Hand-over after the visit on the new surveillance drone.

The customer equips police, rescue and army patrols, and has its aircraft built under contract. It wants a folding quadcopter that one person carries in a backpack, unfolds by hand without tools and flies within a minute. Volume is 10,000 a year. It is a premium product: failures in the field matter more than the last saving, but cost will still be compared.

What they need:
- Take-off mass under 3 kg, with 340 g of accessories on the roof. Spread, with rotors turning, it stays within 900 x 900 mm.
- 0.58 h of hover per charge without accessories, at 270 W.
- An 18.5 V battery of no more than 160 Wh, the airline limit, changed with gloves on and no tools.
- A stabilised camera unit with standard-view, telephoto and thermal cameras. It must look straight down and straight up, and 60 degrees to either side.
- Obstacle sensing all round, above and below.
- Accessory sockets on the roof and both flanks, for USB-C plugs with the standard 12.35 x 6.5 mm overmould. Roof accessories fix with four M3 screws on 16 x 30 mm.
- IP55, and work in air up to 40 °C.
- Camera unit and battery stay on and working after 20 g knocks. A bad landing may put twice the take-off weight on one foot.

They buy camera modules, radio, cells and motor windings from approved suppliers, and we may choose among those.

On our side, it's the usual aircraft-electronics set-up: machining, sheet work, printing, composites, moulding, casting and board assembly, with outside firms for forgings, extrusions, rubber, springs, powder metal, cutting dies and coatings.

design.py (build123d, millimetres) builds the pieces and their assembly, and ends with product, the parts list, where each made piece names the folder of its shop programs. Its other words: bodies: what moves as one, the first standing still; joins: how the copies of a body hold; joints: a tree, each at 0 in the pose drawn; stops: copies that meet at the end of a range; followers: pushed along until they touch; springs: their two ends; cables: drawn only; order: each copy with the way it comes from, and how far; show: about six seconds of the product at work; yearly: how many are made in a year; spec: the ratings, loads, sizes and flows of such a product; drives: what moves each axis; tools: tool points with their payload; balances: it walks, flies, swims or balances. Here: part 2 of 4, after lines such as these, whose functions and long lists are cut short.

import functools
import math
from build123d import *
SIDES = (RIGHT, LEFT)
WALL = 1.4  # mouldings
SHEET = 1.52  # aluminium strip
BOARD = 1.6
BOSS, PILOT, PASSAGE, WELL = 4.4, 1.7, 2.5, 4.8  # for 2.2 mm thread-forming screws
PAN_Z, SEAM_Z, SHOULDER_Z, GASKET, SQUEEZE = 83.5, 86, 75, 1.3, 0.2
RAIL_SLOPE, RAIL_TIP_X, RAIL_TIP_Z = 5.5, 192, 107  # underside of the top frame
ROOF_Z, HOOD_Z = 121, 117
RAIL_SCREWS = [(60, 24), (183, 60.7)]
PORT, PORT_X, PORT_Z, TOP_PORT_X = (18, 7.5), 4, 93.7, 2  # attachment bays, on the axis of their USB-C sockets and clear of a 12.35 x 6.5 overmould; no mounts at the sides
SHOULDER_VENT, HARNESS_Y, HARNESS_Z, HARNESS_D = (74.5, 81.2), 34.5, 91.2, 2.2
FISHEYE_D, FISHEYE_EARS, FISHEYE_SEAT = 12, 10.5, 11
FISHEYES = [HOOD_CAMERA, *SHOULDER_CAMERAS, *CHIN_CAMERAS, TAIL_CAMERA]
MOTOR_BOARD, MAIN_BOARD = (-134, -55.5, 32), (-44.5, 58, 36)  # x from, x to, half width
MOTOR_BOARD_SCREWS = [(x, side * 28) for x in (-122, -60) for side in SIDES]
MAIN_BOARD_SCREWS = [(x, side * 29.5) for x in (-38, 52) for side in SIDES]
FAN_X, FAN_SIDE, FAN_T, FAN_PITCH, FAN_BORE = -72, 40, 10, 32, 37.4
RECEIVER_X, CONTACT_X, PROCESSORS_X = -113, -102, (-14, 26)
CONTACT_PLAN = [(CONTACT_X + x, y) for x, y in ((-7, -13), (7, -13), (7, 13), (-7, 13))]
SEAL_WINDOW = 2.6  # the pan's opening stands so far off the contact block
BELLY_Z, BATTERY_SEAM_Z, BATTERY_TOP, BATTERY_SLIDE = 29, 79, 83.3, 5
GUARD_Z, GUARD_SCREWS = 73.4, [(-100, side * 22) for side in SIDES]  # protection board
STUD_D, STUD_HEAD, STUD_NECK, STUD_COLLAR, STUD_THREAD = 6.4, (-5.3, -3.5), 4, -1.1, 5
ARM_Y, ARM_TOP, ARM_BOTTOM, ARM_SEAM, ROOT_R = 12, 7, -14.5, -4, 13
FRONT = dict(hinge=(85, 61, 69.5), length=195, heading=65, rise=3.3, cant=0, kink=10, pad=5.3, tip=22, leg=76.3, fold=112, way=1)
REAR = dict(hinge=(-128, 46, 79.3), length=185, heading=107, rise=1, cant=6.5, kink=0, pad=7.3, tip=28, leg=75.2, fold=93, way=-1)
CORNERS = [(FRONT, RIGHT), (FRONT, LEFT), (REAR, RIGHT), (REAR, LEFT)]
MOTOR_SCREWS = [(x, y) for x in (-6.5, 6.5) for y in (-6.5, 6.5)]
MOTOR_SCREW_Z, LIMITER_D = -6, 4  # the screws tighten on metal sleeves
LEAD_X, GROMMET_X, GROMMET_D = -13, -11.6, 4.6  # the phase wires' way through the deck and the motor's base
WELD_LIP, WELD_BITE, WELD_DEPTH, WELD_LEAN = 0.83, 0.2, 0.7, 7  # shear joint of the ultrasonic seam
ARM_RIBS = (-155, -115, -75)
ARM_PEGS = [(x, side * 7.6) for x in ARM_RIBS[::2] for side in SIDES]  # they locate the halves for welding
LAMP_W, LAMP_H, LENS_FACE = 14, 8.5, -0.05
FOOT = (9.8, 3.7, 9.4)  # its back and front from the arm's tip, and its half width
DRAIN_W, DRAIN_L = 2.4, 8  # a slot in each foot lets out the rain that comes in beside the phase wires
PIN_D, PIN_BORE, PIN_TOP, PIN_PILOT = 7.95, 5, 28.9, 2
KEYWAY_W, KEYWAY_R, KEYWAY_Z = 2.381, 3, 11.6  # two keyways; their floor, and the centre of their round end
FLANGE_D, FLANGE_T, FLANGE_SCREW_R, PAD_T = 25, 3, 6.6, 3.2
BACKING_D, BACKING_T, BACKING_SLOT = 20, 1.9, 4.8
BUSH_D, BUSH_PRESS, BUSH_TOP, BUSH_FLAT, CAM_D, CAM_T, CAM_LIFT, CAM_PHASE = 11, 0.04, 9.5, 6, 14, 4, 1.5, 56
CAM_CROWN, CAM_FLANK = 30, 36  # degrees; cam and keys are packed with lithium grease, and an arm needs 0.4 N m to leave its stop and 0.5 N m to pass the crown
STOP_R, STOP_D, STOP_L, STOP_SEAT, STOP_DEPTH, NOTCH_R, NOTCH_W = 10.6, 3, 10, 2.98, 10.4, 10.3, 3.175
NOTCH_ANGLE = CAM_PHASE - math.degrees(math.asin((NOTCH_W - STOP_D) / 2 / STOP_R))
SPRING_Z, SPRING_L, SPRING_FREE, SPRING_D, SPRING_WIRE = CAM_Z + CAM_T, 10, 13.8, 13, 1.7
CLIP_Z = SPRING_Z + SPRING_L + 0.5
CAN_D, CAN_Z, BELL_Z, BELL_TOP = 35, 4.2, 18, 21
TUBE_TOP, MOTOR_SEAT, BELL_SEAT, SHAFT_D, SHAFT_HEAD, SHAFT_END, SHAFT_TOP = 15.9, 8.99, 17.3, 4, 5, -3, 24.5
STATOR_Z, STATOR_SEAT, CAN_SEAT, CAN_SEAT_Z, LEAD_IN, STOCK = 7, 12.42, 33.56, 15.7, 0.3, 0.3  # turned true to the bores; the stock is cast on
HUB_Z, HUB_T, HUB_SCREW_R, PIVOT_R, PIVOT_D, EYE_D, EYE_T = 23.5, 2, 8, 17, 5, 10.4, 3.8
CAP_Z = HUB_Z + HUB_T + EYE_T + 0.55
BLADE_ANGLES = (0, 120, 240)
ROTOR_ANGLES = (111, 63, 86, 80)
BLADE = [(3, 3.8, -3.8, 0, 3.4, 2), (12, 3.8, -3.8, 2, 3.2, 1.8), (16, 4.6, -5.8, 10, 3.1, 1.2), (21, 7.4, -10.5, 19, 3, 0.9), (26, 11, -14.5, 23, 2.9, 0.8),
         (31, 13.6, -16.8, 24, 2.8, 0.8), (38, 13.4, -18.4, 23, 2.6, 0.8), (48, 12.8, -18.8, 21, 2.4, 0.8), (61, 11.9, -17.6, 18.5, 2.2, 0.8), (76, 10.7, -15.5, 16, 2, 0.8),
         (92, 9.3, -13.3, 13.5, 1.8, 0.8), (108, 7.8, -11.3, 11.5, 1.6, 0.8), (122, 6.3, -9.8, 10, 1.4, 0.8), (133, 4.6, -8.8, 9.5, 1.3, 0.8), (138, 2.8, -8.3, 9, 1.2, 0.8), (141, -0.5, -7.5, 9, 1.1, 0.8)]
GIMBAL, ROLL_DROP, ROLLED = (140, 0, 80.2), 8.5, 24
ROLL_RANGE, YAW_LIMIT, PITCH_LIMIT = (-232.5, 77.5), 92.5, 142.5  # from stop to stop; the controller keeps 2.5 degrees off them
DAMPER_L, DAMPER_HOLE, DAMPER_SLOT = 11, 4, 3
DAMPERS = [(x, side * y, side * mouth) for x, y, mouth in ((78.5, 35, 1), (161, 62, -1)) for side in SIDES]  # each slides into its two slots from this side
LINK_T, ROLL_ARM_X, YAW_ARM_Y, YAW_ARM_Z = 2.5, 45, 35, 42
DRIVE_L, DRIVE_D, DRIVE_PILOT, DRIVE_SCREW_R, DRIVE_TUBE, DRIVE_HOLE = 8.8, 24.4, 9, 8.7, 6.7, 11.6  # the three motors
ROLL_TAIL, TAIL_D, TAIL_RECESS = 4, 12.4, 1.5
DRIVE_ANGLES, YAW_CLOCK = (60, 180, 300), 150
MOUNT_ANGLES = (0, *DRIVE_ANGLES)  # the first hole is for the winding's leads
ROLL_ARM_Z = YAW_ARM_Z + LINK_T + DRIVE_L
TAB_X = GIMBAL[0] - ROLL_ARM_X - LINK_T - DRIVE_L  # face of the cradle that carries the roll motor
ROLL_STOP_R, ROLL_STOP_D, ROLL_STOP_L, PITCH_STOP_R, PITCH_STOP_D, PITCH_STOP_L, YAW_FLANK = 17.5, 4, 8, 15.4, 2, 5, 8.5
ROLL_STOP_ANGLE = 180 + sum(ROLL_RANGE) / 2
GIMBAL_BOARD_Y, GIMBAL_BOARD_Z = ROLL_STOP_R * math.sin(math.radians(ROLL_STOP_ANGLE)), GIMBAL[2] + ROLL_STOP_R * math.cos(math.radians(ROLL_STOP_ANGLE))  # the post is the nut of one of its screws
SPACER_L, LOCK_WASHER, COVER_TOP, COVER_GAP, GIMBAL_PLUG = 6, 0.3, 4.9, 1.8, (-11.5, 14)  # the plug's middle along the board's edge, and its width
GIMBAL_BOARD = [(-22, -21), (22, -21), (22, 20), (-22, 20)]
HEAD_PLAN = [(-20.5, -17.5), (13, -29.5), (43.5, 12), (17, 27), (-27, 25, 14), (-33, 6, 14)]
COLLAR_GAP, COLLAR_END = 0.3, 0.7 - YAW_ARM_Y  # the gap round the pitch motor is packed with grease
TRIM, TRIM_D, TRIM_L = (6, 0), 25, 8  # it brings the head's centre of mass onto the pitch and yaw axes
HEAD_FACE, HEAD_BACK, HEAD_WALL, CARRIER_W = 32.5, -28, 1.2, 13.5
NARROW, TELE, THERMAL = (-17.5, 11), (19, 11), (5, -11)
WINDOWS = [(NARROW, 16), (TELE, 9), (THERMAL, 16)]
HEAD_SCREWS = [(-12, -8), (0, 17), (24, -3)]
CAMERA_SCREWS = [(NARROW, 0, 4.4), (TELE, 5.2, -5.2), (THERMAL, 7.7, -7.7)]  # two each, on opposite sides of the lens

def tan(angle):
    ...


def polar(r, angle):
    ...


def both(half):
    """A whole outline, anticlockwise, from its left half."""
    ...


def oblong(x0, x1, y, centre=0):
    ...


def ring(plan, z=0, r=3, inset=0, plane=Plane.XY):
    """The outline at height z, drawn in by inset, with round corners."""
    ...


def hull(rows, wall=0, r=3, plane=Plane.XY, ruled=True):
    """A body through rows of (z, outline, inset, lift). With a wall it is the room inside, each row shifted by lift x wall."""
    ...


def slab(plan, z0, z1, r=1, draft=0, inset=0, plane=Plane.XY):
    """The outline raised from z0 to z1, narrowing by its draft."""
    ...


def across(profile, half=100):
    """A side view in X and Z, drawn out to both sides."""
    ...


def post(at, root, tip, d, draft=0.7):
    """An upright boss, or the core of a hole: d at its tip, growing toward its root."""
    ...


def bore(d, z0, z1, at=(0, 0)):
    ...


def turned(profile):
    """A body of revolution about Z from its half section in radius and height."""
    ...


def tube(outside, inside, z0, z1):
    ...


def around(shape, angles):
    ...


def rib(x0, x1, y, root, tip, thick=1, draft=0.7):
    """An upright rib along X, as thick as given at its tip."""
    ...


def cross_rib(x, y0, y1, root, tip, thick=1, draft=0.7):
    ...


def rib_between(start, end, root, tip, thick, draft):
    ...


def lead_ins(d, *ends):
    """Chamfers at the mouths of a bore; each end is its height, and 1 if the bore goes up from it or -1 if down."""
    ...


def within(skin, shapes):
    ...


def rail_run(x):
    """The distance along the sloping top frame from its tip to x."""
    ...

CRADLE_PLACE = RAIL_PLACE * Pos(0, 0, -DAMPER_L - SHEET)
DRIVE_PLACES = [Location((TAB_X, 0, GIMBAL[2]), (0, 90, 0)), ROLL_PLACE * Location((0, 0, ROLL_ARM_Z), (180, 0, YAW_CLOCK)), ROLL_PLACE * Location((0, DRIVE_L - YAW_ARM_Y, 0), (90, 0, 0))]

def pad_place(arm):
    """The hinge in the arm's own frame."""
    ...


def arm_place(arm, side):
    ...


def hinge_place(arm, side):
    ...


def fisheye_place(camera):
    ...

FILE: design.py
def make_belly_bumper():
    with BuildPart() as bumper:
        with BuildSketch(Plane.XZ) as section:
            Polygon((0, -11.5), (13, -11.5), (25, 0), (21, 0), (12, -9), (0, -9), align=None)
            fillet([v for v in section.vertices() if 11 < v.X < 14], 4)
        revolve(axis=Axis.Z)
    return bumper.part


def make_contact_seal():  # a thin lip that the lid bends outward with a newton or two
    root, tip = PAN_Z + 1, BATTERY_TOP - 0.4
    with BuildPart() as seal:
        add([slab(CONTACT_PLAN, PAN_Z + WALL, root, inset=-SEAL_WINDOW - 0.1), slab(CONTACT_PLAN, PAN_Z + WALL, SEAM_Z, inset=-SEAL_WINDOW - 1.2, draft=5)])
        add(hull([(tip, CONTACT_PLAN, -2.4, 0), (root, CONTACT_PLAN, -0.8, 0)], r=1))
        add(hull([(tip, CONTACT_PLAN, -1.6, 0), (root, CONTACT_PLAN, 0.05, 0), (SEAM_Z, CONTACT_PLAN, 0.05, 0)], r=1), mode=Mode.SUBTRACT)
    return seal.part


def make_battery_stud():
    with BuildPart() as stud:
        r, end = STUD_D / 2, STUD_HEAD[0]
        add(turned([(0, end), (r - 0.3, end), (r, end + 0.3), (r, 0), (1.5, 0), (1.5, STUD_THREAD - 0.3), (1.2, STUD_THREAD), (0, STUD_THREAD)]))
        add(turned([(STUD_NECK / 2, STUD_HEAD[1]), (r - LEAD_IN, STUD_HEAD[1]), (r + 0.2, STUD_HEAD[1] - LEAD_IN - 0.2), (r + 0.2, STUD_COLLAR), (STUD_NECK / 2, STUD_COLLAR)]), mode=Mode.SUBTRACT)
        with Locations((0, 0, end)):
            Box(8, 1, 2, mode=Mode.SUBTRACT)
    return stud.part


# Arms

def deck_plan(arm):
    return both([(-27, 8, 3), (-7, 15.5, 22), (arm["tip"], 15.5, 4.5)])


def seam_core(arm, inset, z0, z1, draft=0):
    """The arm's outline at its seam, drawn in by inset."""
    root = post((-arm["length"], 0), z0, z1, 2 * (ROOT_R - inset - (z1 - z0) * tan(draft)), draft)
    return root.fuse(*(slab(plan, z0, z1, r=3, draft=draft, inset=inset) for plan in (oblong(-arm["length"] - 3, -6, ARM_Y), deck_plan(arm))))


def tip_rows(arm):
    """The motor's deck and the leg under it."""
    tip = arm["tip"]
    deck = deck_plan(arm)

    def leg(back, front, half, r=2.4):
        return both([(tip - back, half - 2.2, 2), (tip - (back + front) / 2, half, 5), (tip - front, half - 0.2, r)])

    upper = [(ARM_SEAM, deck, 0, -0.4), (-1.2, deck, 0.15, -0.7), (0, deck, 1.1, -1)]
    under = both([(-24, 5.6, 3), (-6, 13, 22), (tip - 0.55, 14.8, 4.2)])
    lower = [(-arm["leg"], leg(*FOOT), 0, 1), (-24, leg(12.2, 1.05, 13.9), 0, 0.2), (ARM_BOTTOM - 0.8, leg(19, 0.6, 14.6, 3.6), 0, 0.9),
             (ARM_BOTTOM - 0.2, under, 0, 1), (-11, deck, 0.35, 0.4), (ARM_SEAM, deck, 0, 0.4)]
    return upper, lower


@functools.cache
def arm_skin(front, upper, wall=0):
    """One half of an arm, solid; with a wall, the room inside it."""
    arm = FRONT if front else REAR

    def section(x, top):
        half = [(ARM_BOTTOM, ARM_Y - 4.6, 3), (ARM_BOTTOM + 4.4, ARM_Y - 0.35, 3), (ARM_SEAM, ARM_Y, 0.4), (min(top - 4, 2) - 0.01 * top if top > 1 else -2.6, ARM_Y - 0.3, 2), (top, ARM_Y - (5 if top > 1 else 2.6), 2.4)]
        return ring(both(half), -x, inset=wall, plane=Plane((0, 0, 0), x_dir=(0, 0, 1), z_dir=(-1, 0, 0)))

    beam = Solid.make_loft([section(-arm["length"], ARM_TOP), section(-56, ARM_TOP), section(-21, -0.2), section(-9, -0.2)], True)
    r = ROOT_R - wall
    barrel = Pos(-arm["length"], 0) * turned([(0, ARM_BOTTOM - 0.2 + wall), (r - 2.2 + wall / 2, ARM_BOTTOM - 0.2 + wall), (r - 0.25, ARM_BOTTOM + 2 + wall / 2), (r, ARM_SEAM), (r - 0.4, 11), (0, 11)])
    pad = pad_place(arm) * bore(2 * ROOT_R + (1 if not wall else -2 * wall + 1.2), -PAD_T * bool(wall), 20)
    root = barrel.fuse(beam).cut(pad)
    if upper:
        return root.split(Plane.XY.offset(ARM_SEAM - 0.4 * wall)).fuse(hull(tip_rows(arm)[0], wall))
    return root.split(Plane.XY.offset(ARM_SEAM + 0.4 * wall), keep=Keep.BOTTOM).fuse(hull(tip_rows(arm)[1], wall))


def make_arm_top(arm, drilled=True):
    front = arm is FRONT
    clip = arm_skin(front, True, WALL / 2).split(Plane.XY.offset(ARM_SEAM))
    with BuildPart() as half:
        add(arm_skin(front, True))
        add(arm_skin(front, True, WALL), mode=Mode.SUBTRACT)
        add(within(clip, [cross_rib(x, -14, 14, ARM_TOP, ARM_SEAM + 0.2, 1) for x in ARM_RIBS]))
        add(within(across([(-200, -9), (0, -9), (0, 2), (-200, 2)]).fuse(clip), [post(at, ARM_TOP, ARM_SEAM - 2.5, 2.2, 0.6) for at in ARM_PEGS]))
        add(seam_core(arm, WELD_LIP - tan(WELD_LEAN), ARM_SEAM - 1, ARM_SEAM + WELD_DEPTH + 0.45, WELD_LEAN).cut(seam_core(arm, WALL + 0.4, ARM_SEAM - 2, 0)), mode=Mode.SUBTRACT)
        add([post(at, -0.5, ARM_SEAM, 6.4) for at in MOTOR_SCREWS])
        add([bore(LIMITER_D - 0.04, ARM_SEAM - 1, 1, at) for at in MOTOR_SCREWS], mode=Mode.SUBTRACT)
        add([bore(11, -3, 1), bore(4.6, -3, 1, (LEAD_X, 0))], mode=Mode.SUBTRACT)
        if drilled:
            add([pad_place(arm) * hole for hole in (bore(8, -4, 1), *(bore(2.7, -4, 1, polar(FLANGE_SCREW_R, a)) for a in DRIVE_ANGLES))], mode=Mode.SUBTRACT)
    return half.part


def lamp_place(arm):
    """The middle of the lamp's window, on the inside of the tip's wall, Z outward."""
    return Pos(arm["tip"] - WALL, 0, ARM_SEAM) * Rot(0, 2.9, 0) * Pos(0, 0, -LAMP_H / 2) * Plane.YZ.location


def lamp_window(arm, reach=2):
    x0, x1 = arm["tip"] - 3, arm["tip"] + reach
    return Solid.make_loft([Wire.make_polygon([(x, *p) for p in ((-LAMP_W / 2, ARM_SEAM - LAMP_H), (LAMP_W / 2, ARM_SEAM - LAMP_H), (LAMP_W / 2 + 0.45, ARM_SEAM), (-LAMP_W / 2 - 0.45, ARM_SEAM))]) for x in (x0, x1)], True)


def make_arm_bottom(arm):
    front = arm is FRONT
    clip = arm_skin(front, False, WALL / 2).split(Plane.XY.offset(ARM_SEAM), keep=Keep.BOTTOM)
    with BuildPart() as half:
        add(arm_skin(front, False))
        add(arm_skin(front, False, WALL), mode=Mode.SUBTRACT)
        add(within(clip, [cross_rib(x, *sorted((side * 3.5, side * 14)), ARM_BOTTOM, ARM_SEAM - 0.2, 1) for x in ARM_RIBS for side in SIDES]))
        add(within(clip, [post(at, ARM_BOTTOM, ARM_SEAM - 0.1, 4.2) for at in ARM_PEGS]))
        add(within(clip, [post(at, -26, ARM_SEAM + 1, 7.6) for at in MOTOR_SCREWS]))
        add([bore(2.4, ARM_SEAM, ARM_BOTTOM + 2.2, at) for at in ARM_PEGS], mode=Mode.SUBTRACT)
        add([hole for at in MOTOR_SCREWS for hole in (post(at, -26, MOTOR_SCREW_Z, 5.2, 0.6), bore(LIMITER_D + 0.05, ARM_SEAM + 1, -8, at))], mode=Mode.SUBTRACT)
        bite, top = WELD_LIP - WELD_BITE, ARM_SEAM + WELD_DEPTH
        tongue = seam_core(arm, bite, ARM_SEAM, top, WELD_LEAN).fuse(seam_core(arm, bite + WELD_DEPTH * tan(WELD_LEAN), top, top + 0.35, 35))
        add(tongue.cut(seam_core(arm, WALL - 0.03, ARM_SEAM - 1, 0), slab(oblong(arm["tip"] - 4, arm["tip"] + 4, LAMP_W / 2 + 2), ARM_SEAM - 1, 0)))
        add(lamp_window(arm), mode=Mode.SUBTRACT)
        add(Pos(arm["tip"] - (FOOT[0] + FOOT[1]) / 2, 0, -arm["leg"]) * slab(oblong(-DRAIN_W / 2, DRAIN_W / 2, DRAIN_L / 2), -0.1, WALL + 0.1, draft=-3), mode=Mode.SUBTRACT)
    return half.part


def make_front_arm_top(drilled=True):
    return make_arm_top(FRONT, drilled)


def make_front_arm_bottom():
    return make_arm_bottom(FRONT)


def make_rear_arm_top(drilled=True):
    return make_arm_top(REAR, drilled)


def make_rear_arm_bottom():
    return make_arm_bottom(REAR)


def make_lamp_lens():
    with BuildPart() as lens:
        add(slab(oblong(-8.6, 8.6, LAMP_H / 2 - 0.1), LENS_FACE, -2.4, draft=1))
        add(slab(oblong(-LAMP_W / 2 + 0.05, LAMP_W / 2 - 0.05, LAMP_H / 2 - 0.15), LENS_FACE, 0.8, r=0.8, draft=3))
        add(slab(oblong(-LAMP_W / 2, LAMP_W / 2, LAMP_H / 2), 0.7, WALL + 0.2, r=1.8, draft=5, inset=1.2))  # a sunk border frames its face
        add(slab(oblong(-6.2, 6.2, LAMP_H / 2 - 1.2), -2.5, -0.1, r=0.6, draft=2), mode=Mode.SUBTRACT)
    return lens.part


# Hinges

def notch_ends():
    return [180 - NOTCH_ANGLE, 180 + NOTCH_ANGLE]


PIN_PROFILE = [(3.65, -PIN_PILOT), (PIN_D / 2, -PIN_PILOT + 0.3), (PIN_D / 2, 0), (FLANGE_D / 2, 0), (FLANGE_D / 2, FLANGE_T), (PIN_D / 2, FLANGE_T), (PIN_D / 2, PIN_TOP - 0.3), (PIN_D / 2 - 0.3, PIN_TOP)]
PIN_GROOVE = (7.6, CLIP_Z - 0.1, CLIP_Z + 0.8)


def make_hinge_pin():
    with BuildPart() as pin:
        add(turned([(PIN_BORE / 2, -PIN_PILOT), *PIN_PROFILE, (PIN_BORE / 2, PIN_TOP)]))
        add(tube(10, *PIN_GROOVE), mode=Mode.SUBTRACT)
        for side in SIDES:
            with BuildSketch(Plane((0, side * KEYWAY_R, 0), x_dir=(0, 0, 1), z_dir=(0, side, 0))):
                SlotCenterPoint((PIN_TOP, 0), (KEYWAY_Z, 0), KEYWAY_W)
            extrude(amount=2, mode=Mode.SUBTRACT)
        first, last = notch_ends()
        with BuildSketch():  # the stop dowel runs in this notch
            SlotArc(Edge.make_circle(NOTCH_R, Plane.XY, first, last), NOTCH_W)
            SlotArc(Edge.make_circle(NOTCH_R + 2, Plane.XY, first, last), NOTCH_W - 0.2)
            for angle in (first, last):
                with Locations(polar(NOTCH_R + 2, angle)):
                    Rectangle(4, NOTCH_W, rotation=angle)
        extrude(amount=FLANGE_T, mode=Mode.SUBTRACT)
        add([bore(2.5, 0, FLANGE_T, polar(FLANGE_SCREW_R, angle)) for angle in DRIVE_ANGLES], mode=Mode.SUBTRACT)
    return pin.part


def cam_lobes(inside):
    """Two lobes on z = 0, with helical flanks."""
    def level(part):
        a = CAM_CROWN / 2 + CAM_FLANK * (1 - part)
        return Wire.make_polygon([(*polar(r, angle), CAM_LIFT * part) for r, angle in ((2, -a), (12, -a), (14, 0), (12, a), (2, a))])

    return within(tube(CAM_D, inside, 0, CAM_LIFT + 1), around(Solid.make_loft([level(k / 8) for k in range(9)]), (0, 180)))


def make_hinge_bush(sized=True):
    inside, r = 8 if sized else 7.8, (BUSH_D + BUSH_PRESS) / 2
    with BuildPart() as bush:
        add(turned([(inside / 2, FLANGE_T), (r - 0.3, FLANGE_T), (r, FLANGE_T + 0.3), (r, BUSH_TOP), (CAM_D / 2, BUSH_TOP), (CAM_D / 2, BUSH_TOP + 1), (inside / 2, BUSH_TOP + 1)]))
        with Locations((0, 0, BUSH_TOP + 1)):
            add(cam_lobes(inside))
        split(bisect_by=Plane.XZ.offset(-BUSH_FLAT))
        if sized:
            add(lead_ins(inside, (FLANGE_T, 1)), mode=Mode.SUBTRACT)
    return bush.part


def cam_bore(z0, z1):
    """With the two keys that slide in the pin's keyways."""
    return bore(8.1, z0, z1).cut(*(slab(oblong(0.04 - KEYWAY_W / 2, KEYWAY_W / 2 - 0.04, 2, side * (KEYWAY_R + 2.1)), z0, z1, r=0.4) for side in SIDES))


def make_hinge_cam():
    with BuildPart() as cam:
        add([bore(CAM_D, -CAM_T, 0), *cam_lobes(8.1)])
        add(cam_bore(-CAM_T, 0), mode=Mode.SUBTRACT)
    return cam.part


def make_flange_plate():  # spreads the three screws' 2.4 kN over the nylon at 10 MPa; the harness leaves by its slot
    with BuildPart() as plate:
        with BuildSketch():
            Circle(BACKING_D / 2)
            SlotCenterPoint((BACKING_D, 0), (0, 0), BACKING_SLOT, mode=Mode.SUBTRACT)
            with Locations(*[polar(FLANGE_SCREW_R, angle) for angle in DRIVE_ANGLES]):
                Circle(1.35, mode=Mode.SUBTRACT)
        extrude(amount=BACKING_T)
    return plate.part


def make_hinge_spring():
    with BuildPart() as spring:
        add(tube(SPRING_D, SPRING_D - 2 * SPRING_WIRE, 0, SPRING_L))
    return spring.part


# Rotors

def make_motor_base(drilled=True):
    with BuildPart() as base:
        seat, top = STATOR_SEAT / 2, TUBE_TOP
        tower = [(7.1, STATOR_Z), (seat, STATOR_Z), (seat, top - LEAD_IN), (seat - LEAD_IN, top)] if drilled else [(seat + STOCK - 0.1, top)]
        add(turned([(3.6, 0), (15.3, 0), (15.2, 1.4), (7.9, 1.4), (7.4, 1.9), *([] if drilled else [(7.1, STATOR_Z)]), *tower, (4.1, top)]))
        add(around(rib(13.3, 14.9, 0, 1, 4.8, 2, 3), range(15, 360, 30)))  # the comb that lets air in and water out
        add([post(at, 1, 4.2, 4.8, 4) for at in MOTOR_SCREWS])
        add(post((GROMMET_X, 0), 3, -1, GROMMET_D - 0.4, 4), mode=Mode.SUBTRACT)
        if drilled:
            add([bore(MOTOR_SEAT, -1, TUBE_TOP + 1), *lead_ins(MOTOR_SEAT, (0, 1), (TUBE_TOP, -1)), *(bore(2.5, -1, 5, at) for at in MOTOR_SCREWS)], mode=Mode.SUBTRACT)
    return base.part


def make_motor_bell(drilled=True):  # with can and shaft fitted it is balanced to G 6.3, with putty under its rim
    with BuildPart() as bell:
        rim, hub = CAN_D / 2, BELL_SEAT
        seat = CAN_SEAT / 2
        spigot = [(seat - LEAD_IN, CAN_SEAT_Z), (seat, CAN_SEAT_Z + LEAD_IN), (seat, BELL_Z)] if drilled else [(seat + STOCK - 0.1, CAN_SEAT_Z), (seat + STOCK, BELL_Z)]
        add(turned([(0, hub), (4.2, hub), (4.3, BELL_Z), (15, BELL_Z), (15.15, CAN_SEAT_Z), *spigot,
                    (rim, BELL_Z), (rim - 0.05, BELL_Z + 0.8), (rim - 0.9, BELL_Z + 1.6), (4.6, BELL_Z + 1.6), (4.4, HUB_Z - 0.2), (0, HUB_Z - 0.2)]))
        window = [polar(10.4, -15), polar(14.9, -21), polar(14.6, 0), polar(14.9, 21), polar(10.4, 15)]
        add(around(slab(window, BELL_Z + 2, BELL_Z - 0.1, r=1.2, draft=4), range(30, 360, 60)), mode=Mode.SUBTRACT)
        add([post(polar(HUB_SCREW_R, angle), BELL_Z + 1, BELL_TOP + 0.6, 5, 4) for angle in DRIVE_ANGLES])
        if drilled:
            add([bore(SHAFT_D, hub - 1, HUB_Z), *(bore(2.5, hub, HUB_Z, polar(HUB_SCREW_R, angle)) for angle in DRIVE_ANGLES)], mode=Mode.SUBTRACT)
    return bell.part


SHAFT_PROFILE = [(1.7, SHAFT_END), (1.995, SHAFT_END + 0.3), (1.995, BELL_SEAT), (2.015, BELL_SEAT + 0.2), (2.015, HUB_Z - 0.2),
                 (SHAFT_HEAD / 2, HUB_Z - 0.2), (SHAFT_HEAD / 2, SHAFT_TOP - 0.3), (SHAFT_HEAD / 2 - 0.3, SHAFT_TOP)]
SHAFT_GROOVE = (3.2, -1.7, -1)


def make_motor_shaft():  # its head takes the thrust from the bell
    with BuildPart() as shaft:
        add(turned([(0, SHAFT_END), *SHAFT_PROFILE, (0, SHAFT_TOP)]))
        add(tube(6, *SHAFT_GROOVE), mode=Mode.SUBTRACT)
    return shaft.part


def hub_plan(waist):
    """Three lobes round the blade pivots."""
    return [p for a in BLADE_ANGLES for p in ((*polar(23.4, a - 13.5), 5.2), (*polar(23.4, a + 13.5), 5.2), (*polar(waist, a + 60), 14))]


def make_hub(drilled=True):
    top = HUB_Z + HUB_T
    with BuildPart() as hub:
        add(slab(hub_plan(11.8), HUB_Z, top, draft=4))
        for angle in BLADE_ANGLES:
            add([post(polar(PIVOT_R, angle), top - 0.5, CAP_Z, PIVOT_D - 0.1, 1.2), post(polar(PIVOT_R + 0.4, angle), HUB_Z + 0.5, BELL_Z + 2, 6.4, 4)])
            add(post(polar(HUB_SCREW_R, angle + 60), HUB_Z + 0.5, BELL_TOP + 0.6, 5.2, 4))
        if drilled:
            add([bore(SHAFT_HEAD + 0.1, BELL_Z, CAP_Z), *(bore(3, BELL_Z, CAP_Z, polar(PIVOT_R, angle)) for angle in BLADE_ANGLES)], mode=Mode.SUBTRACT)
            add([bore(2.7, BELL_Z, CAP_Z, polar(HUB_SCREW_R, angle)) for angle in DRIVE_ANGLES], mode=Mode.SUBTRACT)
    return hub.part


CAP_PLAN = hub_plan(9)


def make_hub_cap():
    with BuildPart() as cap:
        add(slab(CAP_PLAN, 0, SHEET))
        with PolarLocations(PIVOT_R, len(BLADE_ANGLES)):
            Hole(1.6)
    return cap.part


def blade_line(station, lift, hand=1):
    """Points from trailing to leading edge: lift 0 is the camber line, 1 the upper face and -1 the lower."""
    x, lead, trail, pitch, thick, edge = station
    points = []
    for u, full in ((0, 0), (0.15, 0.25), (0.4, 0.68), (0.68, 1), (0.88, 0.72), (1, 0)):
        y = trail + (lead - trail) * u
        camber = 0.007 * pitch * (lead - trail) * u * (1 - u)
        points.append(Vector(x, hand * y, y * tan(pitch) + camber + lift * (edge + (thick - edge) * full) / 2))
    return points


def blade_curve(points):
    return Edge.make_spline(points, parameters=[0, 0.15, 0.4, 0.68, 0.88, 1])

def make_anticlockwise_blade():
    sections = []
    for station in BLADE:
        upper, lower = blade_line(station, 1), blade_line(station, -1)
        sections.append(Wire([blade_curve(upper), Edge.make_line(upper[-1], lower[-1]), blade_curve(lower), Edge.make_line(lower[0], upper[0])]))
    with BuildPart() as blade:
        add(Solid.make_loft(sections, True))
        add(turned([(0, -EYE_T / 2), (EYE_D / 2 - 0.1, -EYE_T / 2), (EYE_D / 2, 0), (EYE_D / 2 - 0.1, EYE_T / 2), (0, EYE_T / 2)]))
        add(post((0, 0), -2, 2, PIVOT_D + 0.2, 1.2), mode=Mode.SUBTRACT)
    return blade.part


def make_clockwise_blade():
    return mirror(make_anticlockwise_blade(), Plane.XZ)


# Gimbal

def rail_plan(back, front, tip, extra=()):
    """The U of top frame and cradle, along the slope."""
    half = [(back, 29 if back < 70 else 40.5), *([(72, 40.5)] if back < 70 else []), (93, 41.5), (117, 66), *tip, (120, 57.5), (97, 34), (front, 29), *extra]
    return both([(rail_run(p[0]), *p[1:]) for p in half])


def damper_slots():
    """From each damper's hole out over the plate's edge."""
    return [((rail_run(x), y), (rail_run(x), y + 7 * mouth)) for x, y, mouth in DAMPERS]


def damper_seats():
    return [shape for at, end in damper_slots() for shape in (bore(DAMPER_HOLE, -1, 3, at), rib_between(at, end, -1, 3, DAMPER_SLOT, 0))]


TOP_FRAME_PLAN = rail_plan(55, 86, [(161, 70.5, 40), (190, 64.4, 1.5), (190, 57, 1.5), (155, 57)])
TAB_Y, TAB_BEND, TAB_RADIUS, TAB_CORNER, TAB_FOOT = 24.5, 90 - RAIL_SLOPE, 1.6, 4, GIMBAL_BOARD_Z + GIMBAL_BOARD[0][1] - COVER_GAP - 0.5
# The bend of the cradle's tab begins this far along the slope, so that the tab's face comes to TAB_X.
TAB_RUN = rail_run(TAB_X - TAB_RADIUS - SHEET + (DAMPER_L + SHEET + TAB_RADIUS) * math.sin(math.radians(RAIL_SLOPE)))
TAB_TOP = (CRADLE_PLACE * Pos(TAB_RUN, 0, -TAB_RADIUS)).position.Z
CRADLE_PLAN = rail_plan(71.5, 88, [(167, 67, 3), (167, 57, 3)], [(RAIL_TIP_X + TAB_RUN * math.cos(math.radians(RAIL_SLOPE)) - 1.5, TAB_Y + 3, 1)])


def make_top_frame():
    with BuildPart() as frame:
        add(slab(TOP_FRAME_PLAN, 0, SHEET, r=4))
        add(damper_seats(), mode=Mode.SUBTRACT)
        add([bore(PASSAGE, -1, 3, (rail_run(x), side * y)) for x, y in RAIL_SCREWS for side in SIDES], mode=Mode.SUBTRACT)
    return frame.part


def sheet_bend(start, half, radius, angle):
    """Strip that leaves z = 0 to SHEET at x = start and bends down."""
    face = Face(Wire.make_polygon([(start, -half, 0), (start, half, 0), (start, half, SHEET), (start, -half, SHEET)]))
    return Solid.revolve(face, angle, Axis((start, 0, -radius), (0, 1, 0)))


def tab_holes():
    """Across, height and diameter."""
    screws = [(polar(DRIVE_SCREW_R, angle)[1], GIMBAL[2] - polar(DRIVE_SCREW_R, angle)[0], 1.8) for angle in MOUNT_ANGLES]
    return [(0, GIMBAL[2], TAIL_D + 0.1), *screws, *((side * GIMBAL_BOARD_Y, GIMBAL_BOARD_Z, 2.2) for side in SIDES)]


def make_cradle():
    with BuildPart() as tab:
        with BuildSketch(Plane.YZ.offset(TAB_X)) as face:
            Polygon((-TAB_Y, TAB_FOOT), (TAB_Y, TAB_FOOT), (TAB_Y, TAB_TOP), (-TAB_Y, TAB_TOP), align=None)
            fillet(face.vertices().group_by(Axis.Y)[0], TAB_CORNER)
            for y, z, d in tab_holes():
                with Locations((y, z)):
                    Circle(d / 2, mode=Mode.SUBTRACT)
        extrude(amount=-SHEET)
    with BuildPart() as cradle:
        add(slab(CRADLE_PLAN, 0, SHEET, r=4))
        add(Solid.make_box(3, 2 * TAB_Y, SHEET, Plane((TAB_RUN - 3, -TAB_Y, 0))))
        add([sheet_bend(TAB_RUN, TAB_Y, TAB_RADIUS, TAB_BEND), CRADLE_PLACE.inverse() * tab.part])
        add(damper_seats(), mode=Mode.SUBTRACT)
    return cradle.part


def plug_window(reach=1, inset=0):
    """In the side of the board's cover, in front of the harness's socket."""
    (middle, width), x = GIMBAL_PLUG, GIMBAL_BOARD[0][0]
    return slab(oblong(middle - width / 2, middle + width / 2, 2.4, -1.8), x - 0.1, x - COVER_GAP - reach, r=1, inset=inset, plane=Plane.YZ)


def make_board_cover():  # bedded in sealant on the cradle's tab, over the gimbal board and the roll motor's sensor
    rows = [(-SPACER_L, GIMBAL_BOARD, -COVER_GAP, -0.4), (COVER_TOP - 0.8, GIMBAL_BOARD, 0.2 - COVER_GAP, -0.6), (COVER_TOP, GIMBAL_BOARD, 0.9 - COVER_GAP, -1)]
    with BuildPart() as cover:
        add(hull(rows, r=2))
        add([hull(rows, 1, r=2), plug_window()], mode=Mode.SUBTRACT)
    return cover.part


def make_damper():
    neck, end = DAMPER_HOLE / 2, DAMPER_L / 2
    half = [(1.3, end - 2.6), (4.4, end - 1.2), (4.4, end), (neck, end), (neck, end + SHEET), (4.4, end + SHEET), (4.4, end + SHEET + 0.8), (2.6, end + SHEET + 1.5), (0, end + SHEET + 1.5)]
    with BuildPart() as damper:
        add(turned([*((r, -z) for r, z in reversed(half)), *half]))
    return damper.part


LINK_PULL = Plane((0, 0, 0), x_dir=(1, 0, 1), z_dir=(-1, 0, 1))  # both gimbal arms leave their dies on the diagonal
ROLL_KNEE, HARNESS_SINK = 27.5, 1.3
ROLL_FACE = (ROLL_ARM_X + ROLL_KNEE) / math.sqrt(2)  # of the slanting part, along the pull
ROLL_ARM_LINE = [(-ROLL_ARM_X, -20), (-ROLL_ARM_X, ROLL_KNEE), (ROLL_ARM_Z - ROLL_KNEE - ROLL_ARM_X, ROLL_ARM_Z), (22, ROLL_ARM_Z)]
YAW_ARM_LINE = [(-YAW_ARM_Y, -20), (-YAW_ARM_Y, 31.5), (-24.5, YAW_ARM_Z), (22, YAW_ARM_Z)]


def link_blank(line, plan):
    """An angled arm LINK_T thick outside the line."""
    knee = LINK_T * tan(22.5)
    outer = [(x + dx, z + dz) for (x, z), (dx, dz) in zip(line, ((-LINK_T, 0), (-LINK_T, knee), (-knee, LINK_T), (0, LINK_T)))]
    return across([*line, *reversed(outer)]) & slab(both(plan), 10, 60, draft=1.5, inset=-0.6, plane=LINK_PULL)


def yaw_motor_holes():
    return [(DRIVE_HOLE, (0, 0)), *((1.8, polar(DRIVE_SCREW_R, -YAW_CLOCK - angle)) for angle in MOUNT_ANGLES)]


def make_roll_arm(drilled=True):
    inner, outer = -ROLL_ARM_X, -ROLL_ARM_X - LINK_T
    lug = polar(ROLL_STOP_R, ROLL_STOP_ANGLE - ROLL_RANGE[1])[1] - ROLL_STOP_D / 2
    with BuildPart() as arm:
        add(link_blank(ROLL_ARM_LINE, [(-34, 9.5, 6), (-12, 8, 20), (31.5, 8, 4), (36, 11.4, 5), (42, 11.3, 5), (46.3, 4.8, 5)]))
        add(slab(oblong(-18.4, -15.4, lug + 0.08), 48, 60, r=0.5, draft=1, plane=LINK_PULL) & across([(outer - 3, 15), (outer + 1, 15), (outer + 1, 40), (outer - 3, 40)]))  # roll stop
        guard = across([(inner - 0.5, ROLL_DROP + 5), (inner + 1.6, ROLL_DROP + 7.5), (inner + 1.6, ROLL_KNEE + 2.2), (inner - 0.5, ROLL_KNEE)], 0.6)
        add([guard.translate((0, side * 2.8, 0)) for side in SIDES])  # the harness is bonded between these ribs
        add(slab(oblong(-11.9, 12, 2.1), ROLL_FACE + HARNESS_SINK, ROLL_FACE - 0.3, r=0.5, draft=-3, plane=LINK_PULL), mode=Mode.SUBTRACT)  # and in this groove, clear of yaw arm and head
        add(slab(oblong(10.2, 15.8, 2.3), ROLL_FACE + LINK_T + 0.3, 45, r=1.6, draft=-2, plane=LINK_PULL), mode=Mode.SUBTRACT)
        if drilled:
            add([Plane.YZ * Pos(0, ROLL_DROP) * shape for shape in (bore(DRIVE_PILOT, inner + 1, outer - 1), *lead_ins(DRIVE_PILOT, (outer, 1)))], mode=Mode.SUBTRACT)
            add([bore(d, ROLL_ARM_Z - 1, ROLL_ARM_Z + 4, at) for d, at in yaw_motor_holes()], mode=Mode.SUBTRACT)
    return arm.part


def make_yaw_arm(drilled=True):
    inner, outer, top = -YAW_ARM_Y, -YAW_ARM_Y - LINK_T, YAW_ARM_Z + LINK_T
    with BuildPart() as arm:
        add(link_blank(YAW_ARM_LINE, [(-33, 9.5, 6), (-10, 8.6, 20), (15, 8, 20), (38, 9.5, 6)]))
        add(slab(oblong(-12.3, -6.9, 2.1), 34, 50, r=1.6, draft=-1.5, plane=LINK_PULL), mode=Mode.SUBTRACT)  # the harness passes here
        if drilled:
            add([Plane.YZ * shape for shape in (bore(DRIVE_PILOT, inner + 1, outer - 1), *lead_ins(DRIVE_PILOT, (inner, -1)), bore(PITCH_STOP_D - 0.02, inner + 1, outer - 1, (0, PITCH_STOP_R)))], mode=Mode.SUBTRACT)
            add([bore(DRIVE_PILOT, YAW_ARM_Z - 1, top + 1), *lead_ins(DRIVE_PILOT, (top, -1))], mode=Mode.SUBTRACT)
    return arm.part


HOOD_RIM, HOOD_WALL = YAW_ARM_Z + LINK_T + 1.5, 1.1


def make_yaw_hood():  # as close round the yaw motor and its screws as they allow
    def plan(back, tail, r):
        return both([(-back, tail, 4), (-0.5 * r, r, 1.6 * r), (0.45 * r, r, r), (r, 0.45 * r, r)])

    rim, foot = plan(34, 10.4, 14.3), YAW_ARM_Z + 0.5
    rows = [(HOOD_RIM, rim, 0, -0.4), (53, plan(27.6, 10, 14.15), 0, -0.3), (56.6, plan(24, 9, 13.1), 0, -0.5), (58.5, plan(20.6, 6.6, 10.9), 0, -0.9), (59.4, plan(12, 3.6, 6.4), 0, -1)]
    clear = slab([(0, YAW_FLANK), (20, YAW_FLANK + 20 * tan(YAW_LIMIT - 90)), (20, 20), (-10.8, 20), (-10.8, YAW_FLANK + 10.8 * tan(YAW_LIMIT - 90))], foot, 60, r=0.4)
    with BuildPart() as hood:
        add(hull(rows))
        add(hull(rows, HOOD_WALL), mode=Mode.SUBTRACT)
        add(slab(rim, HOOD_RIM, foot, r=3, draft=1).cut(slab(rim, HOOD_RIM, foot, r=3, draft=-1, inset=HOOD_WALL)) & clear)  # the apron, with a rib at its back end
        add(cross_rib(-10, 6, 16, 58, foot, 1, 0.6) & clear & hull([(foot, rim, 0.5, 0), *((z, outline, 0.5, 0) for z, outline, *_ in rows[:4])]))
        add([post(at, 58.4, ROLL_ARM_Z + LINK_T + 0.05, 3, 2) for at in ((-14.5, -4), (-14.5, 4), (0, 8.6), polar(8.6, -30))])  # bonded to the arm
    return hood.part


CAP_END = 29.4


def make_pitch_cap():
    plan = oblong(-7.6, CAP_END, 7.6)
    rows = [(0, plan, 0, -0.4), (1.9, plan, 0.2, -0.6), (2.9, plan, 1.2, -1)]
    with BuildPart() as cap:
        add(hull(rows, r=7.2))
        add(hull(rows, 1, r=7.2), mode=Mode.SUBTRACT)
    return cap.part


# The gimbal's motors, from the base's back at z = 0 to the bell's at DRIVE_L
DRIVE_FLANGE, DRIVE_STACK, DRIVE_LEAD, DRIVE_PRESS = 2.2, (3.4, 6.6), 1.6, 0.03
DRIVE_SEAT, DRIVE_SHAFT_SEAT, DRIVE_SHAFT_BORE, BEARING_FLANGE = 9.99, 5.5, 4.4, (11.2, 0.6)  # for MF106ZZ bearings
DRIVE_BASE_PROFILE = [(10.3, 0), (10.5, 0.2), (10.5, DRIVE_FLANGE), (6.4, DRIVE_FLANGE), (6.4, DRIVE_STACK[0]), (5.8, DRIVE_STACK[0]), (5.8, DRIVE_TUBE - 0.2), (5.65, DRIVE_TUBE)]
TAIL_PROFILE, TAIL_BORE = [(TAIL_D / 2 - 0.15, -ROLL_TAIL - TAIL_RECESS), (TAIL_D / 2, 0.4 - ROLL_TAIL - TAIL_RECESS), (TAIL_D / 2, 0)], BEARING_FLANGE[0] + 0.1
DRIVE_BELL_PROFILE = [(DRIVE_D / 2, 2.3), (DRIVE_D / 2, DRIVE_L - 0.4), (DRIVE_D / 2 - 0.4, DRIVE_L), ((DRIVE_PILOT + DRIVE_PRESS) / 2, DRIVE_L), ((DRIVE_PILOT + DRIVE_PRESS) / 2, DRIVE_L + LINK_T - 0.3), (DRIVE_PILOT / 2 - 0.3, DRIVE_L + LINK_T)]
DRIVE_BELL_BORE, DRIVE_BELL_FLOOR = 22.8, DRIVE_TUBE + 0.9


def drive_shaft_profile(tail):
    head, seat = -tail - BEARING_FLANGE[1], DRIVE_SHAFT_SEAT / 2 + 0.018
    return [(3.5, head - 0.7), (3.5, head), (2.995, head), (2.995, DRIVE_BELL_FLOOR), (seat, DRIVE_BELL_FLOOR), (seat, DRIVE_L + LINK_T - 0.5), (seat - 0.17, DRIVE_L + LINK_T - 0.2)]


def make_gimbal_motor_base(tail=0):
    back = [(DRIVE_SEAT / 2, -tail), *([(TAIL_BORE / 2, -tail), (TAIL_BORE / 2, -tail - TAIL_RECESS), *TAIL_PROFILE] if tail else [])]
    with BuildPart() as base:
        add(turned([*back, *DRIVE_BASE_PROFILE, (DRIVE_SEAT / 2, DRIVE_TUBE)]))
        add([lead & bore(BEARING_FLANGE[0], -tail, DRIVE_TUBE) for lead in lead_ins(DRIVE_SEAT, (-tail, 1), (DRIVE_TUBE, -1))], mode=Mode.SUBTRACT)
        add([bore(1.6, 0, DRIVE_FLANGE, polar(DRIVE_SCREW_R, angle)) for angle in DRIVE_ANGLES], mode=Mode.SUBTRACT)
        add(bore(DRIVE_LEAD, 0, DRIVE_FLANGE, (DRIVE_SCREW_R, 0)), mode=Mode.SUBTRACT)  # for the winding's leads
    return base.part


def make_roll_motor_base():
    return make_gimbal_motor_base(ROLL_TAIL)


def make_gimbal_motor_bell():
    with BuildPart() as bell:
        add(turned([(DRIVE_SHAFT_SEAT / 2, DRIVE_BELL_FLOOR), (DRIVE_BELL_BORE / 2, DRIVE_BELL_FLOOR), (DRIVE_BELL_BORE / 2, 2.3), *DRIVE_BELL_PROFILE, (DRIVE_SHAFT_SEAT / 2, DRIVE_L + LINK_T)]))
    return bell.part


def make_gimbal_shaft(tail=0):  # the press that sets a motor in its arm bears on this head, so no ball is loaded
    profile = drive_shaft_profile(tail)
    with BuildPart() as shaft:
        add(turned([(DRIVE_SHAFT_BORE / 2, profile[0][1]), *profile, (DRIVE_SHAFT_BORE / 2, profile[-1][1])]))
    return shaft.part


def make_roll_shaft():
    return make_gimbal_shaft(ROLL_TAIL)


def collar_bore(reach=-40):
    return Plane.YZ * bore(DRIVE_D + 2 * COLLAR_GAP, reach, -22)


def head_collar(way):
    """Half of the collar round the pitch motor, with the ear that meets the stop pin; way is 1 for the front and -1 for the back."""
    reach, flank = polar(PITCH_STOP_R, 180 - PITCH_LIMIT)
    collar = (Plane.YZ * post((0, 0), -16, -YAW_ARM_Y, DRIVE_D + 2 * (COLLAR_GAP + HEAD_WALL), 1.5)).split(Plane.XY, keep=Keep.TOP if way > 0 else Keep.BOTTOM)
    ear = slab(oblong(-YAW_ARM_Y - 1, COLLAR_END + 2.2, 2.4, 0.3 - reach), 0, way * (flank - PITCH_STOP_D / 2), r=0.4, draft=1)
    return collar.fuse(ear).split(Plane((COLLAR_END, 0, 0), z_dir=(1, 0, -way * tan(0.7))))


def make_head_front():
    rows = [(0, HEAD_PLAN, 0, -0.4), (HEAD_FACE - 2, HEAD_PLAN, 0.6, -0.6), (HEAD_FACE - 0.6, HEAD_PLAN, 1.2, -0.9), (HEAD_FACE, HEAD_PLAN, 2.4, -1)]
    seat = HEAD_FACE - 2.6
    with BuildPart() as head:
        add([hull(rows, r=9), head_collar(1)])
        add([hull(rows, HEAD_WALL, r=9), collar_bore()], mode=Mode.SUBTRACT)
        add([post(at, HEAD_FACE - 0.8, seat - 1, d + 2.6, 25) & hull(rows, HEAD_WALL / 2, r=9) for at, d in WINDOWS])
        add([post(at, HEAD_FACE - 0.5, CARRIER_W + SHEET, BOSS - 0.2, 0.6) for at in HEAD_SCREWS])
        for at, d in WINDOWS:
            add(Pos(*at) * turned([(0, seat - 2), (d / 2 - 1, seat - 2), (d / 2 - 1, seat), (d / 2 + 0.1, seat), (d / 2 + 0.15, seat + 1), (d / 2 + 1.9, HEAD_FACE + 0.1), (0, HEAD_FACE + 0.1)]), mode=Mode.SUBTRACT)
        add([bore(PILOT, CARRIER_W, CARRIER_W + 9, at) for at in HEAD_SCREWS], mode=Mode.SUBTRACT)
    return head.part


def make_head_back():
    def shrunk(k):
        return [(u * k, v * k, *(radius * k for radius in r)) for u, v, *r in HEAD_PLAN]

    rows = [(HEAD_BACK, shrunk(0.68), 0, 1), (HEAD_BACK + 3.5, shrunk(0.8), 0, 0.7), (-13.5, HEAD_PLAN, 0.5, 0.3), (0, HEAD_PLAN, 0, 0.4)]
    clip, floor = hull(rows, HEAD_WALL / 2, r=9).fuse(slab(HEAD_PLAN, 0, CARRIER_W, r=9, inset=1.6)), HEAD_BACK + HEAD_WALL
    with BuildPart() as head:
        add([hull(rows, r=9), head_collar(-1)])
        add([hull(rows, HEAD_WALL, r=9), collar_bore()], mode=Mode.SUBTRACT)
        add(within(clip, [post(at, HEAD_BACK, CARRIER_W, WELL + 1.8, 0.6) for at in HEAD_SCREWS]))
        add([Pos(*TRIM) * finger for finger in around(rib(TRIM_D / 2 + 0.15, TRIM_D / 2 + 1.1, 0, floor - 0.5, floor + 2.5, 2, 1), (45, 150, 290))])  # they locate the trim weight
        add([hole for at in HEAD_SCREWS for hole in (post(at, HEAD_BACK - 1, CARRIER_W - WALL, WELL - 0.3, 0.6), bore(PASSAGE, 0, CARRIER_W + 1, at))], mode=Mode.SUBTRACT)
    return head.part


def make_trim_weight():
    with BuildPart() as weight:
        Cylinder(TRIM_D / 2, TRIM_L, align=(Align.CENTER, Align.CENTER, Align.MIN))
    return weight.part


CARRIER_TAB = DRIVE_L - YAW_ARM_Y  # its face on the pitch motor's base
CARRIER_NECK, CARRIER_DISC = (-1, 9), 11.3
CARRIER_EDGE = CARRIER_TAB + SHEET + TAB_RADIUS
CARRIER_PLAN = [(CARRIER_EDGE + 0.4, -7, 1.5), (-14, -15.5), (11, -24.4), (17, -19.2), (36.5, 10), (17, 22.5), (CARRIER_EDGE + 0.4, 20)]


def camera_screws():
    return [(at[0] + k * du, at[1] + k * dv) for at, du, dv in CAMERA_SCREWS for k in SIDES]


def carrier_holes():
    return [(NARROW, 3), (TELE, 9), (THERMAL, 15), *((at, PASSAGE) for at in HEAD_SCREWS), *((at, 1.8) for at in camera_screws())]


def make_camera_carrier():
    low, high = CARRIER_NECK
    with BuildPart() as carrier:
        add(slab(CARRIER_PLAN, CARRIER_W, CARRIER_W + SHEET))
        add(Solid.make_box(2, high - low, SHEET, Plane((CARRIER_EDGE, low, CARRIER_W))))
        add(Pos(0, (low + high) / 2, CARRIER_W) * sheet_bend(-CARRIER_EDGE, (high - low) / 2, TAB_RADIUS, 90).rotate(Axis.Z, 180))
        with BuildSketch(Plane.YZ.offset(CARRIER_TAB)):
            Circle(CARRIER_DISC)
            Polygon((low, 0), (high, 0), (high, CARRIER_W - TAB_RADIUS), (low, CARRIER_W - TAB_RADIUS), align=None)
            Circle(DRIVE_HOLE / 2, mode=Mode.SUBTRACT)
            with Locations(*[polar(DRIVE_SCREW_R, angle)[::-1] for angle in MOUNT_ANGLES]):
                Circle(0.9, mode=Mode.SUBTRACT)
        extrude(amount=SHEET)
        add([bore(d, CARRIER_W - 1, CARRIER_W + 3, at) for at, d in carrier_holes()], mode=Mode.SUBTRACT)
    return carrier.part


# Circuit boards, bare

GUARD_BOARD, GYRO_BOARD = oblong(-118, -85.5, 27), oblong(-12, 12, 15, -6.5)
LAMP_BOARD = oblong(-11, 11, 7, -3)  # it reaches past its lens into the leg, to shed the LEDs' heat
GIMBAL_BOARD_SCREWS, HARNESS_HOLE, HARNESS_HOLE_D = [(side * GIMBAL_BOARD_Y, 0) for side in SIDES], (0, GIMBAL[2] - GIMBAL_BOARD_Z), 8
THIN_BOARD = 0.8
CONTACT_PINS, CONTACT_PIN_D = [(CONTACT_X + x, y) for y in (9, -9, 0) for x in (-3.5, 3.5)], 2.2
PHASE_PADS_X, PHASE_PADS_Y, PHASE_PITCH, LAMP_PLUGS, CELL_LEADS = (-77.5, -104.5), 29.6, 8.8, ((-59.6, 17), (-128, 19)), (-89.6, 23)  # front, then rear


def board(plan, holes=(), d=2.7, thick=BOARD, pins=(), pin_d=CONTACT_PIN_D):
    with BuildPart() as blank:
        add(slab(plan, 0, thick, r=2))
        if holes:
            add([*(bore(d, 0, thick, at) for at in holes), *(bore(pin_d, 0, thick, at) for at in pins)], mode=Mode.SUBTRACT)
    return blank.part


def make_motor_board():
    return board(oblong(*MOTOR_BOARD), MOTOR_BOARD_SCREWS, pins=CONTACT_PINS)


def make_main_board():
    return board(oblong(*MAIN_BOARD), MAIN_BOARD_SCREWS)


def make_protection_board():
    return board(GUARD_BOARD, GUARD_SCREWS, 2.4, pins=[*CONTACT_PINS, *((CELL_LEADS[0], side * CELL_LEADS[1]) for side in SIDES)])


def make_gimbal_board():
    return board(GIMBAL_BOARD, GIMBAL_BOARD_SCREWS, 2.2, pins=[HARNESS_HOLE], pin_d=HARNESS_HOLE_D)


def make_gyro_board():
    return board(GYRO_BOARD, thick=THIN_BOARD)


def make_lamp_board():
    return board(LAMP_BOARD, thick=THIN_BOARD)


# Bought parts

def make_screw(d, length, head, high, point=0.3, socket=False):
    """A pan head with a cross recess, or a button head with a hexagon socket."""
    with BuildPart() as screw:
        add(turned([(0, -length), (max(d / 2 - point, 0.2), -length), (d / 2, -length + (point if point < 0.5 else 0.8 * d)), (d / 2, 0), (head / 2, 0), (head / 2, (0.16 if socket else 0.45) * high), (0.42 * head, (0.6 if socket else 0.8) * high), (0.28 * head, high), (0, high)]))
        with BuildSketch(Plane.XY.offset(high)):
            if socket:
                RegularPolygon(d / 3, 6, major_radius=False)
            else:
                Rectangle(0.48 * head, 0.12 * head)
                Rectangle(0.12 * head, 0.48 * head)
        extrude(amount=-0.6 * high, mode=Mode.SUBTRACT)
    return screw.part


def make_ring(outside, inside, z0, z1):
    with BuildPart() as part:
        add(tube(outside, inside, z0, z1) if inside else bore(outside, z0, z1))
    return part.part


def make_block(length, width, z0, z1, r=1):
    with BuildPart() as block:
        add(slab(oblong(-length / 2, length / 2, width / 2), z0, z1, r=r))
    return block.part


def make_dowel(d, length):
    with BuildPart() as dowel:
        Cylinder(d / 2, length, align=(Align.CENTER, Align.CENTER, Align.MIN))
        chamfer(dowel.edges().filter_by(GeomType.CIRCLE), d / 10)
    return dowel.part


def make_gimbal_plug():
    with BuildPart() as plug:
        add(plug_window(3, -0.45))
    return plug.part


def make_nut():  # M2
    with BuildPart() as nut:
        with BuildSketch():
            RegularPolygon(2, 6, major_radius=False)
            Circle(1, mode=Mode.SUBTRACT)
        extrude(amount=1.6)
    return nut.part


def make_cable_sleeve():
    outside, inside, low, high = PIN_BORE / 2 + 0.045, PIN_BORE / 2 - 0.25, -PIN_PILOT - 0.6, PIN_TOP + 0.3
    with BuildPart() as sleeve:
        add(turned([(inside, low), (outside, low), (outside, PIN_TOP), (2.95, PIN_TOP), (2.95, high), (inside, high)]))
    return sleeve.part


def make_o_ring():
    with BuildPart() as seal:
        Torus(6.5, 0.5)
    return seal.part


def make_e_clip():
    with BuildPart() as clip:
        with BuildSketch():
            Circle(3.5)
            Circle(1.6, mode=Mode.SUBTRACT)
            Polygon((0, 1.35), (0, -1.35), (4, -1.5), (4, 1.5), align=None, mode=Mode.SUBTRACT)
        extrude(amount=0.6)
    return clip.part


def make_circlip():  # DIN 471, 8 x 0.8
    with BuildPart() as clip:
        with BuildSketch():
            with Locations((0, 0.3)):
                Circle(5)
            with Locations((-2.1, -2.3), (2.1, -2.3)):
                Rectangle(2.4, 7, align=(Align.CENTER, Align.MAX))
            Circle(7, mode=Mode.INTERSECT)
            Circle(PIN_GROOVE[0] / 2, mode=Mode.SUBTRACT)
            Rectangle(1.8, 10, align=(Align.CENTER, Align.MAX), mode=Mode.SUBTRACT)
            with Locations((-2.1, -5.4), (2.1, -5.4)):
                Circle(0.6, mode=Mode.SUBTRACT)
        extrude(amount=0.8)
    return clip.part


def make_outer_ring(inside, outside, width, flange, thick):
    """Of a flanged bearing, with its two shields; the flange's bearing face is z = 0."""
    race, lip, back = outside / 2 - 0.45, inside / 2 + 0.6, thick - width
    with BuildPart() as outer:
        add(turned([(race, thick), (flange / 2, thick), (flange / 2, 0), (outside / 2, 0), (outside / 2, back), (race, back), (race, back + 0.15), (lip, back + 0.15), (lip, back + 0.4),
                    (race, back + 0.4), (race, thick - 0.4), (lip, thick - 0.4), (lip, thick - 0.15), (race, thick - 0.15)]))
    return outer.part


def make_inner_ring(inside, outside, width, thick):
    """With the row of balls in their cage"""
    land, balls, back = inside / 2 + 0.55, outside / 2 - 0.47, thick - width
    with BuildPart() as inner:
        add(turned([(inside / 2, back), (land, back), (land, back + 0.42), (balls, back + 0.42), (balls, thick - 0.42), (land, thick - 0.42), (land, thick), (inside / 2, thick)]))
    return inner.part


def make_stator(hole, outside, z0, z1, coil):
    """Twelve wound teeth on a stack of laminations."""
    root, tip = hole / 2 + 0.055 * outside, outside / 2
    with BuildPart() as stator:
        add(tube(2 * root, hole, z0, z1))
        shoe = Solid.revolve(Face(Wire.make_polygon([(tip - 0.9, 0, z0), (tip, 0, z0), (tip, 0, z1), (tip - 0.9, 0, z1)])), 25, Axis.Z).rotate(Axis.Z, -12.5)
        winding = slab(oblong(-0.235 * root, 0.235 * root, (z1 - z0) / 2 + coil, (z0 + z1) / 2), root - 0.3, tip - 0.8, r=0.2 * root, draft=-4, plane=Plane.YZ)
        add(around(shoe.fuse(winding), range(0, 360, 30)))
    return stator.part


def make_magnet_can():
    with BuildPart() as can:
        add(tube(CAN_D, CAN_D - 1.4, CAN_Z, BELL_Z))
        magnet = Solid.revolve(Face(Wire.make_polygon([(15.3, 0, 6.5), (17, 0, 6.5), (17, 0, 15.5), (15.3, 0, 15.5)])), 21, Axis.Z)
        add(around(magnet, [360 / 14 * k for k in range(14)]))
    return can.part


def make_fisheye():
    with BuildPart() as camera:
        with BuildSketch(Plane.XZ):
            with BuildLine():
                Polyline((5.3, 0.4), (6, 0.4), (6, -2.2), (7.4, -2.2), (7.4, -3.4), (6, -3.4), (6, -FISHEYE_SEAT), (0, -FISHEYE_SEAT), (0, 2.8))
                ThreePointArc((0, 2.8), (2.9, 2.2), (5.3, 0.4))
            make_face()
        revolve(axis=Axis.Z)
        add(slab(oblong(-FISHEYE_EARS - 2.3, FISHEYE_EARS + 2.3, 2.6), -FISHEYE_SEAT, -FISHEYE_SEAT - 1.2, r=2.2))
        add(slab(oblong(-6.8, 6.8, 6.8), -FISHEYE_SEAT, -FISHEYE_SEAT - 4, r=2))
        add([bore(2.4, -FISHEYE_SEAT - 2, -FISHEYE_SEAT, (side * FISHEYE_EARS, 0)) for side in SIDES], mode=Mode.SUBTRACT)
    return camera.part


def camera_threads(index):
    _, du, dv = CAMERA_SCREWS[index]
    z0, z1 = (CARRIER_W + SHEET, CARRIER_W + SHEET + 4) if index == 0 else (CARRIER_W, CARRIER_W - 4)
    return [{"male": False, "d": 1.6, "pitch": 0.35, "from": [k * du, k * dv, z0], "to": [k * du, k * dv, z1]} for k in SIDES]


def make_camera(index, side, z0, z1, barrel):
    with BuildPart() as camera:
        add(slab(oblong(-side / 2, side / 2, side / 2), z0, z1, r=2.4))
        add(turned([(0, z1), (barrel / 2, z1), (barrel / 2, 28.6), (barrel / 2 - 1, 28.6), (barrel / 2 - 1.4, 27.6), (0, 28.4)]))
        add([bore(1.6, t["from"][2], t["to"][2], t["from"]) for t in camera_threads(index)], mode=Mode.SUBTRACT)
    return camera.part


def make_fan_frame():
    with BuildPart() as frame:
        add(slab(oblong(-FAN_SIDE / 2, FAN_SIDE / 2, FAN_SIDE / 2), 0, FAN_T, r=3.4))
        add(bore(FAN_BORE, 0, FAN_T), mode=Mode.SUBTRACT)
        add([bore(21, 0, 2), *around(slab(oblong(9, 19.4, 1.6), 0, 2, r=0.4), (30, 150, 270))])
        add([bore(3.5, 0, FAN_T, polar(FAN_PITCH / math.sqrt(2), angle)) for angle in range(45, 360, 90)], mode=Mode.SUBTRACT)
    return frame.part


def make_fan_rotor():
    vane = Pos(13.8, 0, 6) * Rot(40, 0, 0) * Solid.make_box(8, 9, 0.7, Plane((-4.2, -4.5, -0.35)))
    with BuildPart() as rotor:
        add([bore(21, 2.3, FAN_T - 0.5), *around(vane, [360 / 7 * k for k in range(7)])])
    return rotor.part


def make_receiver():
    with BuildPart() as receiver:
        add([slab(oblong(-14.5, 14.5, 14.5), 0, 2.6, r=2), slab(oblong(-12.5, 12.5, 12.5), 2.6, 6.6, r=2.5)])
    return receiver.part


def make_top_socket():  # USB-C, 8.3 x 2.6 opening
    with BuildPart() as socket:
        add([slab(oblong(-8, 8, 5), 0, 6), slab(oblong(-4.5, 4.5, 1.65), 6, 14, r=1.5)])
        add(slab(oblong(-4.15, 4.15, 1.3), 7.8, 14, r=1.2), mode=Mode.SUBTRACT)
        add(slab(oblong(-3.3, 3.3, 0.35), 7.8, 12.4, r=0.1))
    return socket.part


# Places of the copies

DOWN = Rot(180, 0, 0)
ARMS = [arm_place(*corner) for corner in CORNERS]
HINGES = [hinge_place(*corner) for corner in CORNERS]
ROTORS = [place * Rot(0, 0, angle) for place, angle in zip(ARMS, ROTOR_ANGLES)]
PIVOTS = [[rotor * Rot(0, 0, angle) * Pos(PIVOT_R, 0, 0) for angle in BLADE_ANGLES] for rotor in ROTORS]
CLOCKWISE, ANTICLOCKWISE = (0, 3), (1, 2)  # diagonal rotors turn alike
LAMPS = [place * lamp_place(arm) for place, (arm, _) in zip(ARMS, CORNERS)]
ANTENNAS = [place * Pos(FRONT["tip"] - 3.86, 0, -50) * Rot(0, 2.95, 0) * Plane.YZ.location for place in ARMS[:2]]
COMPASS_PLACE = ARMS[3] * Pos(REAR["tip"] - 3.5, 0, -42) * Rot(0, 2.96, 0) * Plane.YZ.location  # in the left rear leg, 0.2 m from the pack's current
MOTOR_BEARINGS = [place * seat for place in ARMS for seat in (DOWN, Pos(0, 0, TUBE_TOP))]
DRIVE_ENDS = [place * Pos(0, 0, -tail) for place, tail in zip(DRIVE_PLACES, (ROLL_TAIL, 0, 0))]
DRIVE_BEARINGS = [seat for place, end in zip(DRIVE_PLACES, DRIVE_ENDS) for seat in (end * DOWN, place * Pos(0, 0, DRIVE_TUBE))]
DRIVE_MOUNTS = [place * Pos(0, 0, -thick) for place, thick in zip(DRIVE_PLACES, (SHEET, LINK_T, SHEET))]
SENSOR_PLACES = [DRIVE_ENDS[0] * Pos(0, 0, -TAIL_RECESS), *DRIVE_MOUNTS[1:]]
FISHEYE_PLACES = [fisheye_place(camera) for camera in FISHEYES]
BAY_PLACES = [Pos(TOP_PORT_X, 0, ROOF_Z), *(Pos(PORT_X, side * 40.74, PORT_Z) * Rot(-side * 87.65, 0, 180) for side in SIDES)]
GIMBAL_BOARD_PLACE = Plane((TAB_X - SHEET - SPACER_L, 0, GIMBAL_BOARD_Z), x_dir=(0, -1, 0), z_dir=(-1, 0, 0)).location
MEMBRANES = [Pos(SHOULDER_VENT[0], side * 71.69, SHOULDER_VENT[1]) * Rot(0, 0, side * 5.7) * Rot(side * 88.1, 0, 0) for side in SIDES]
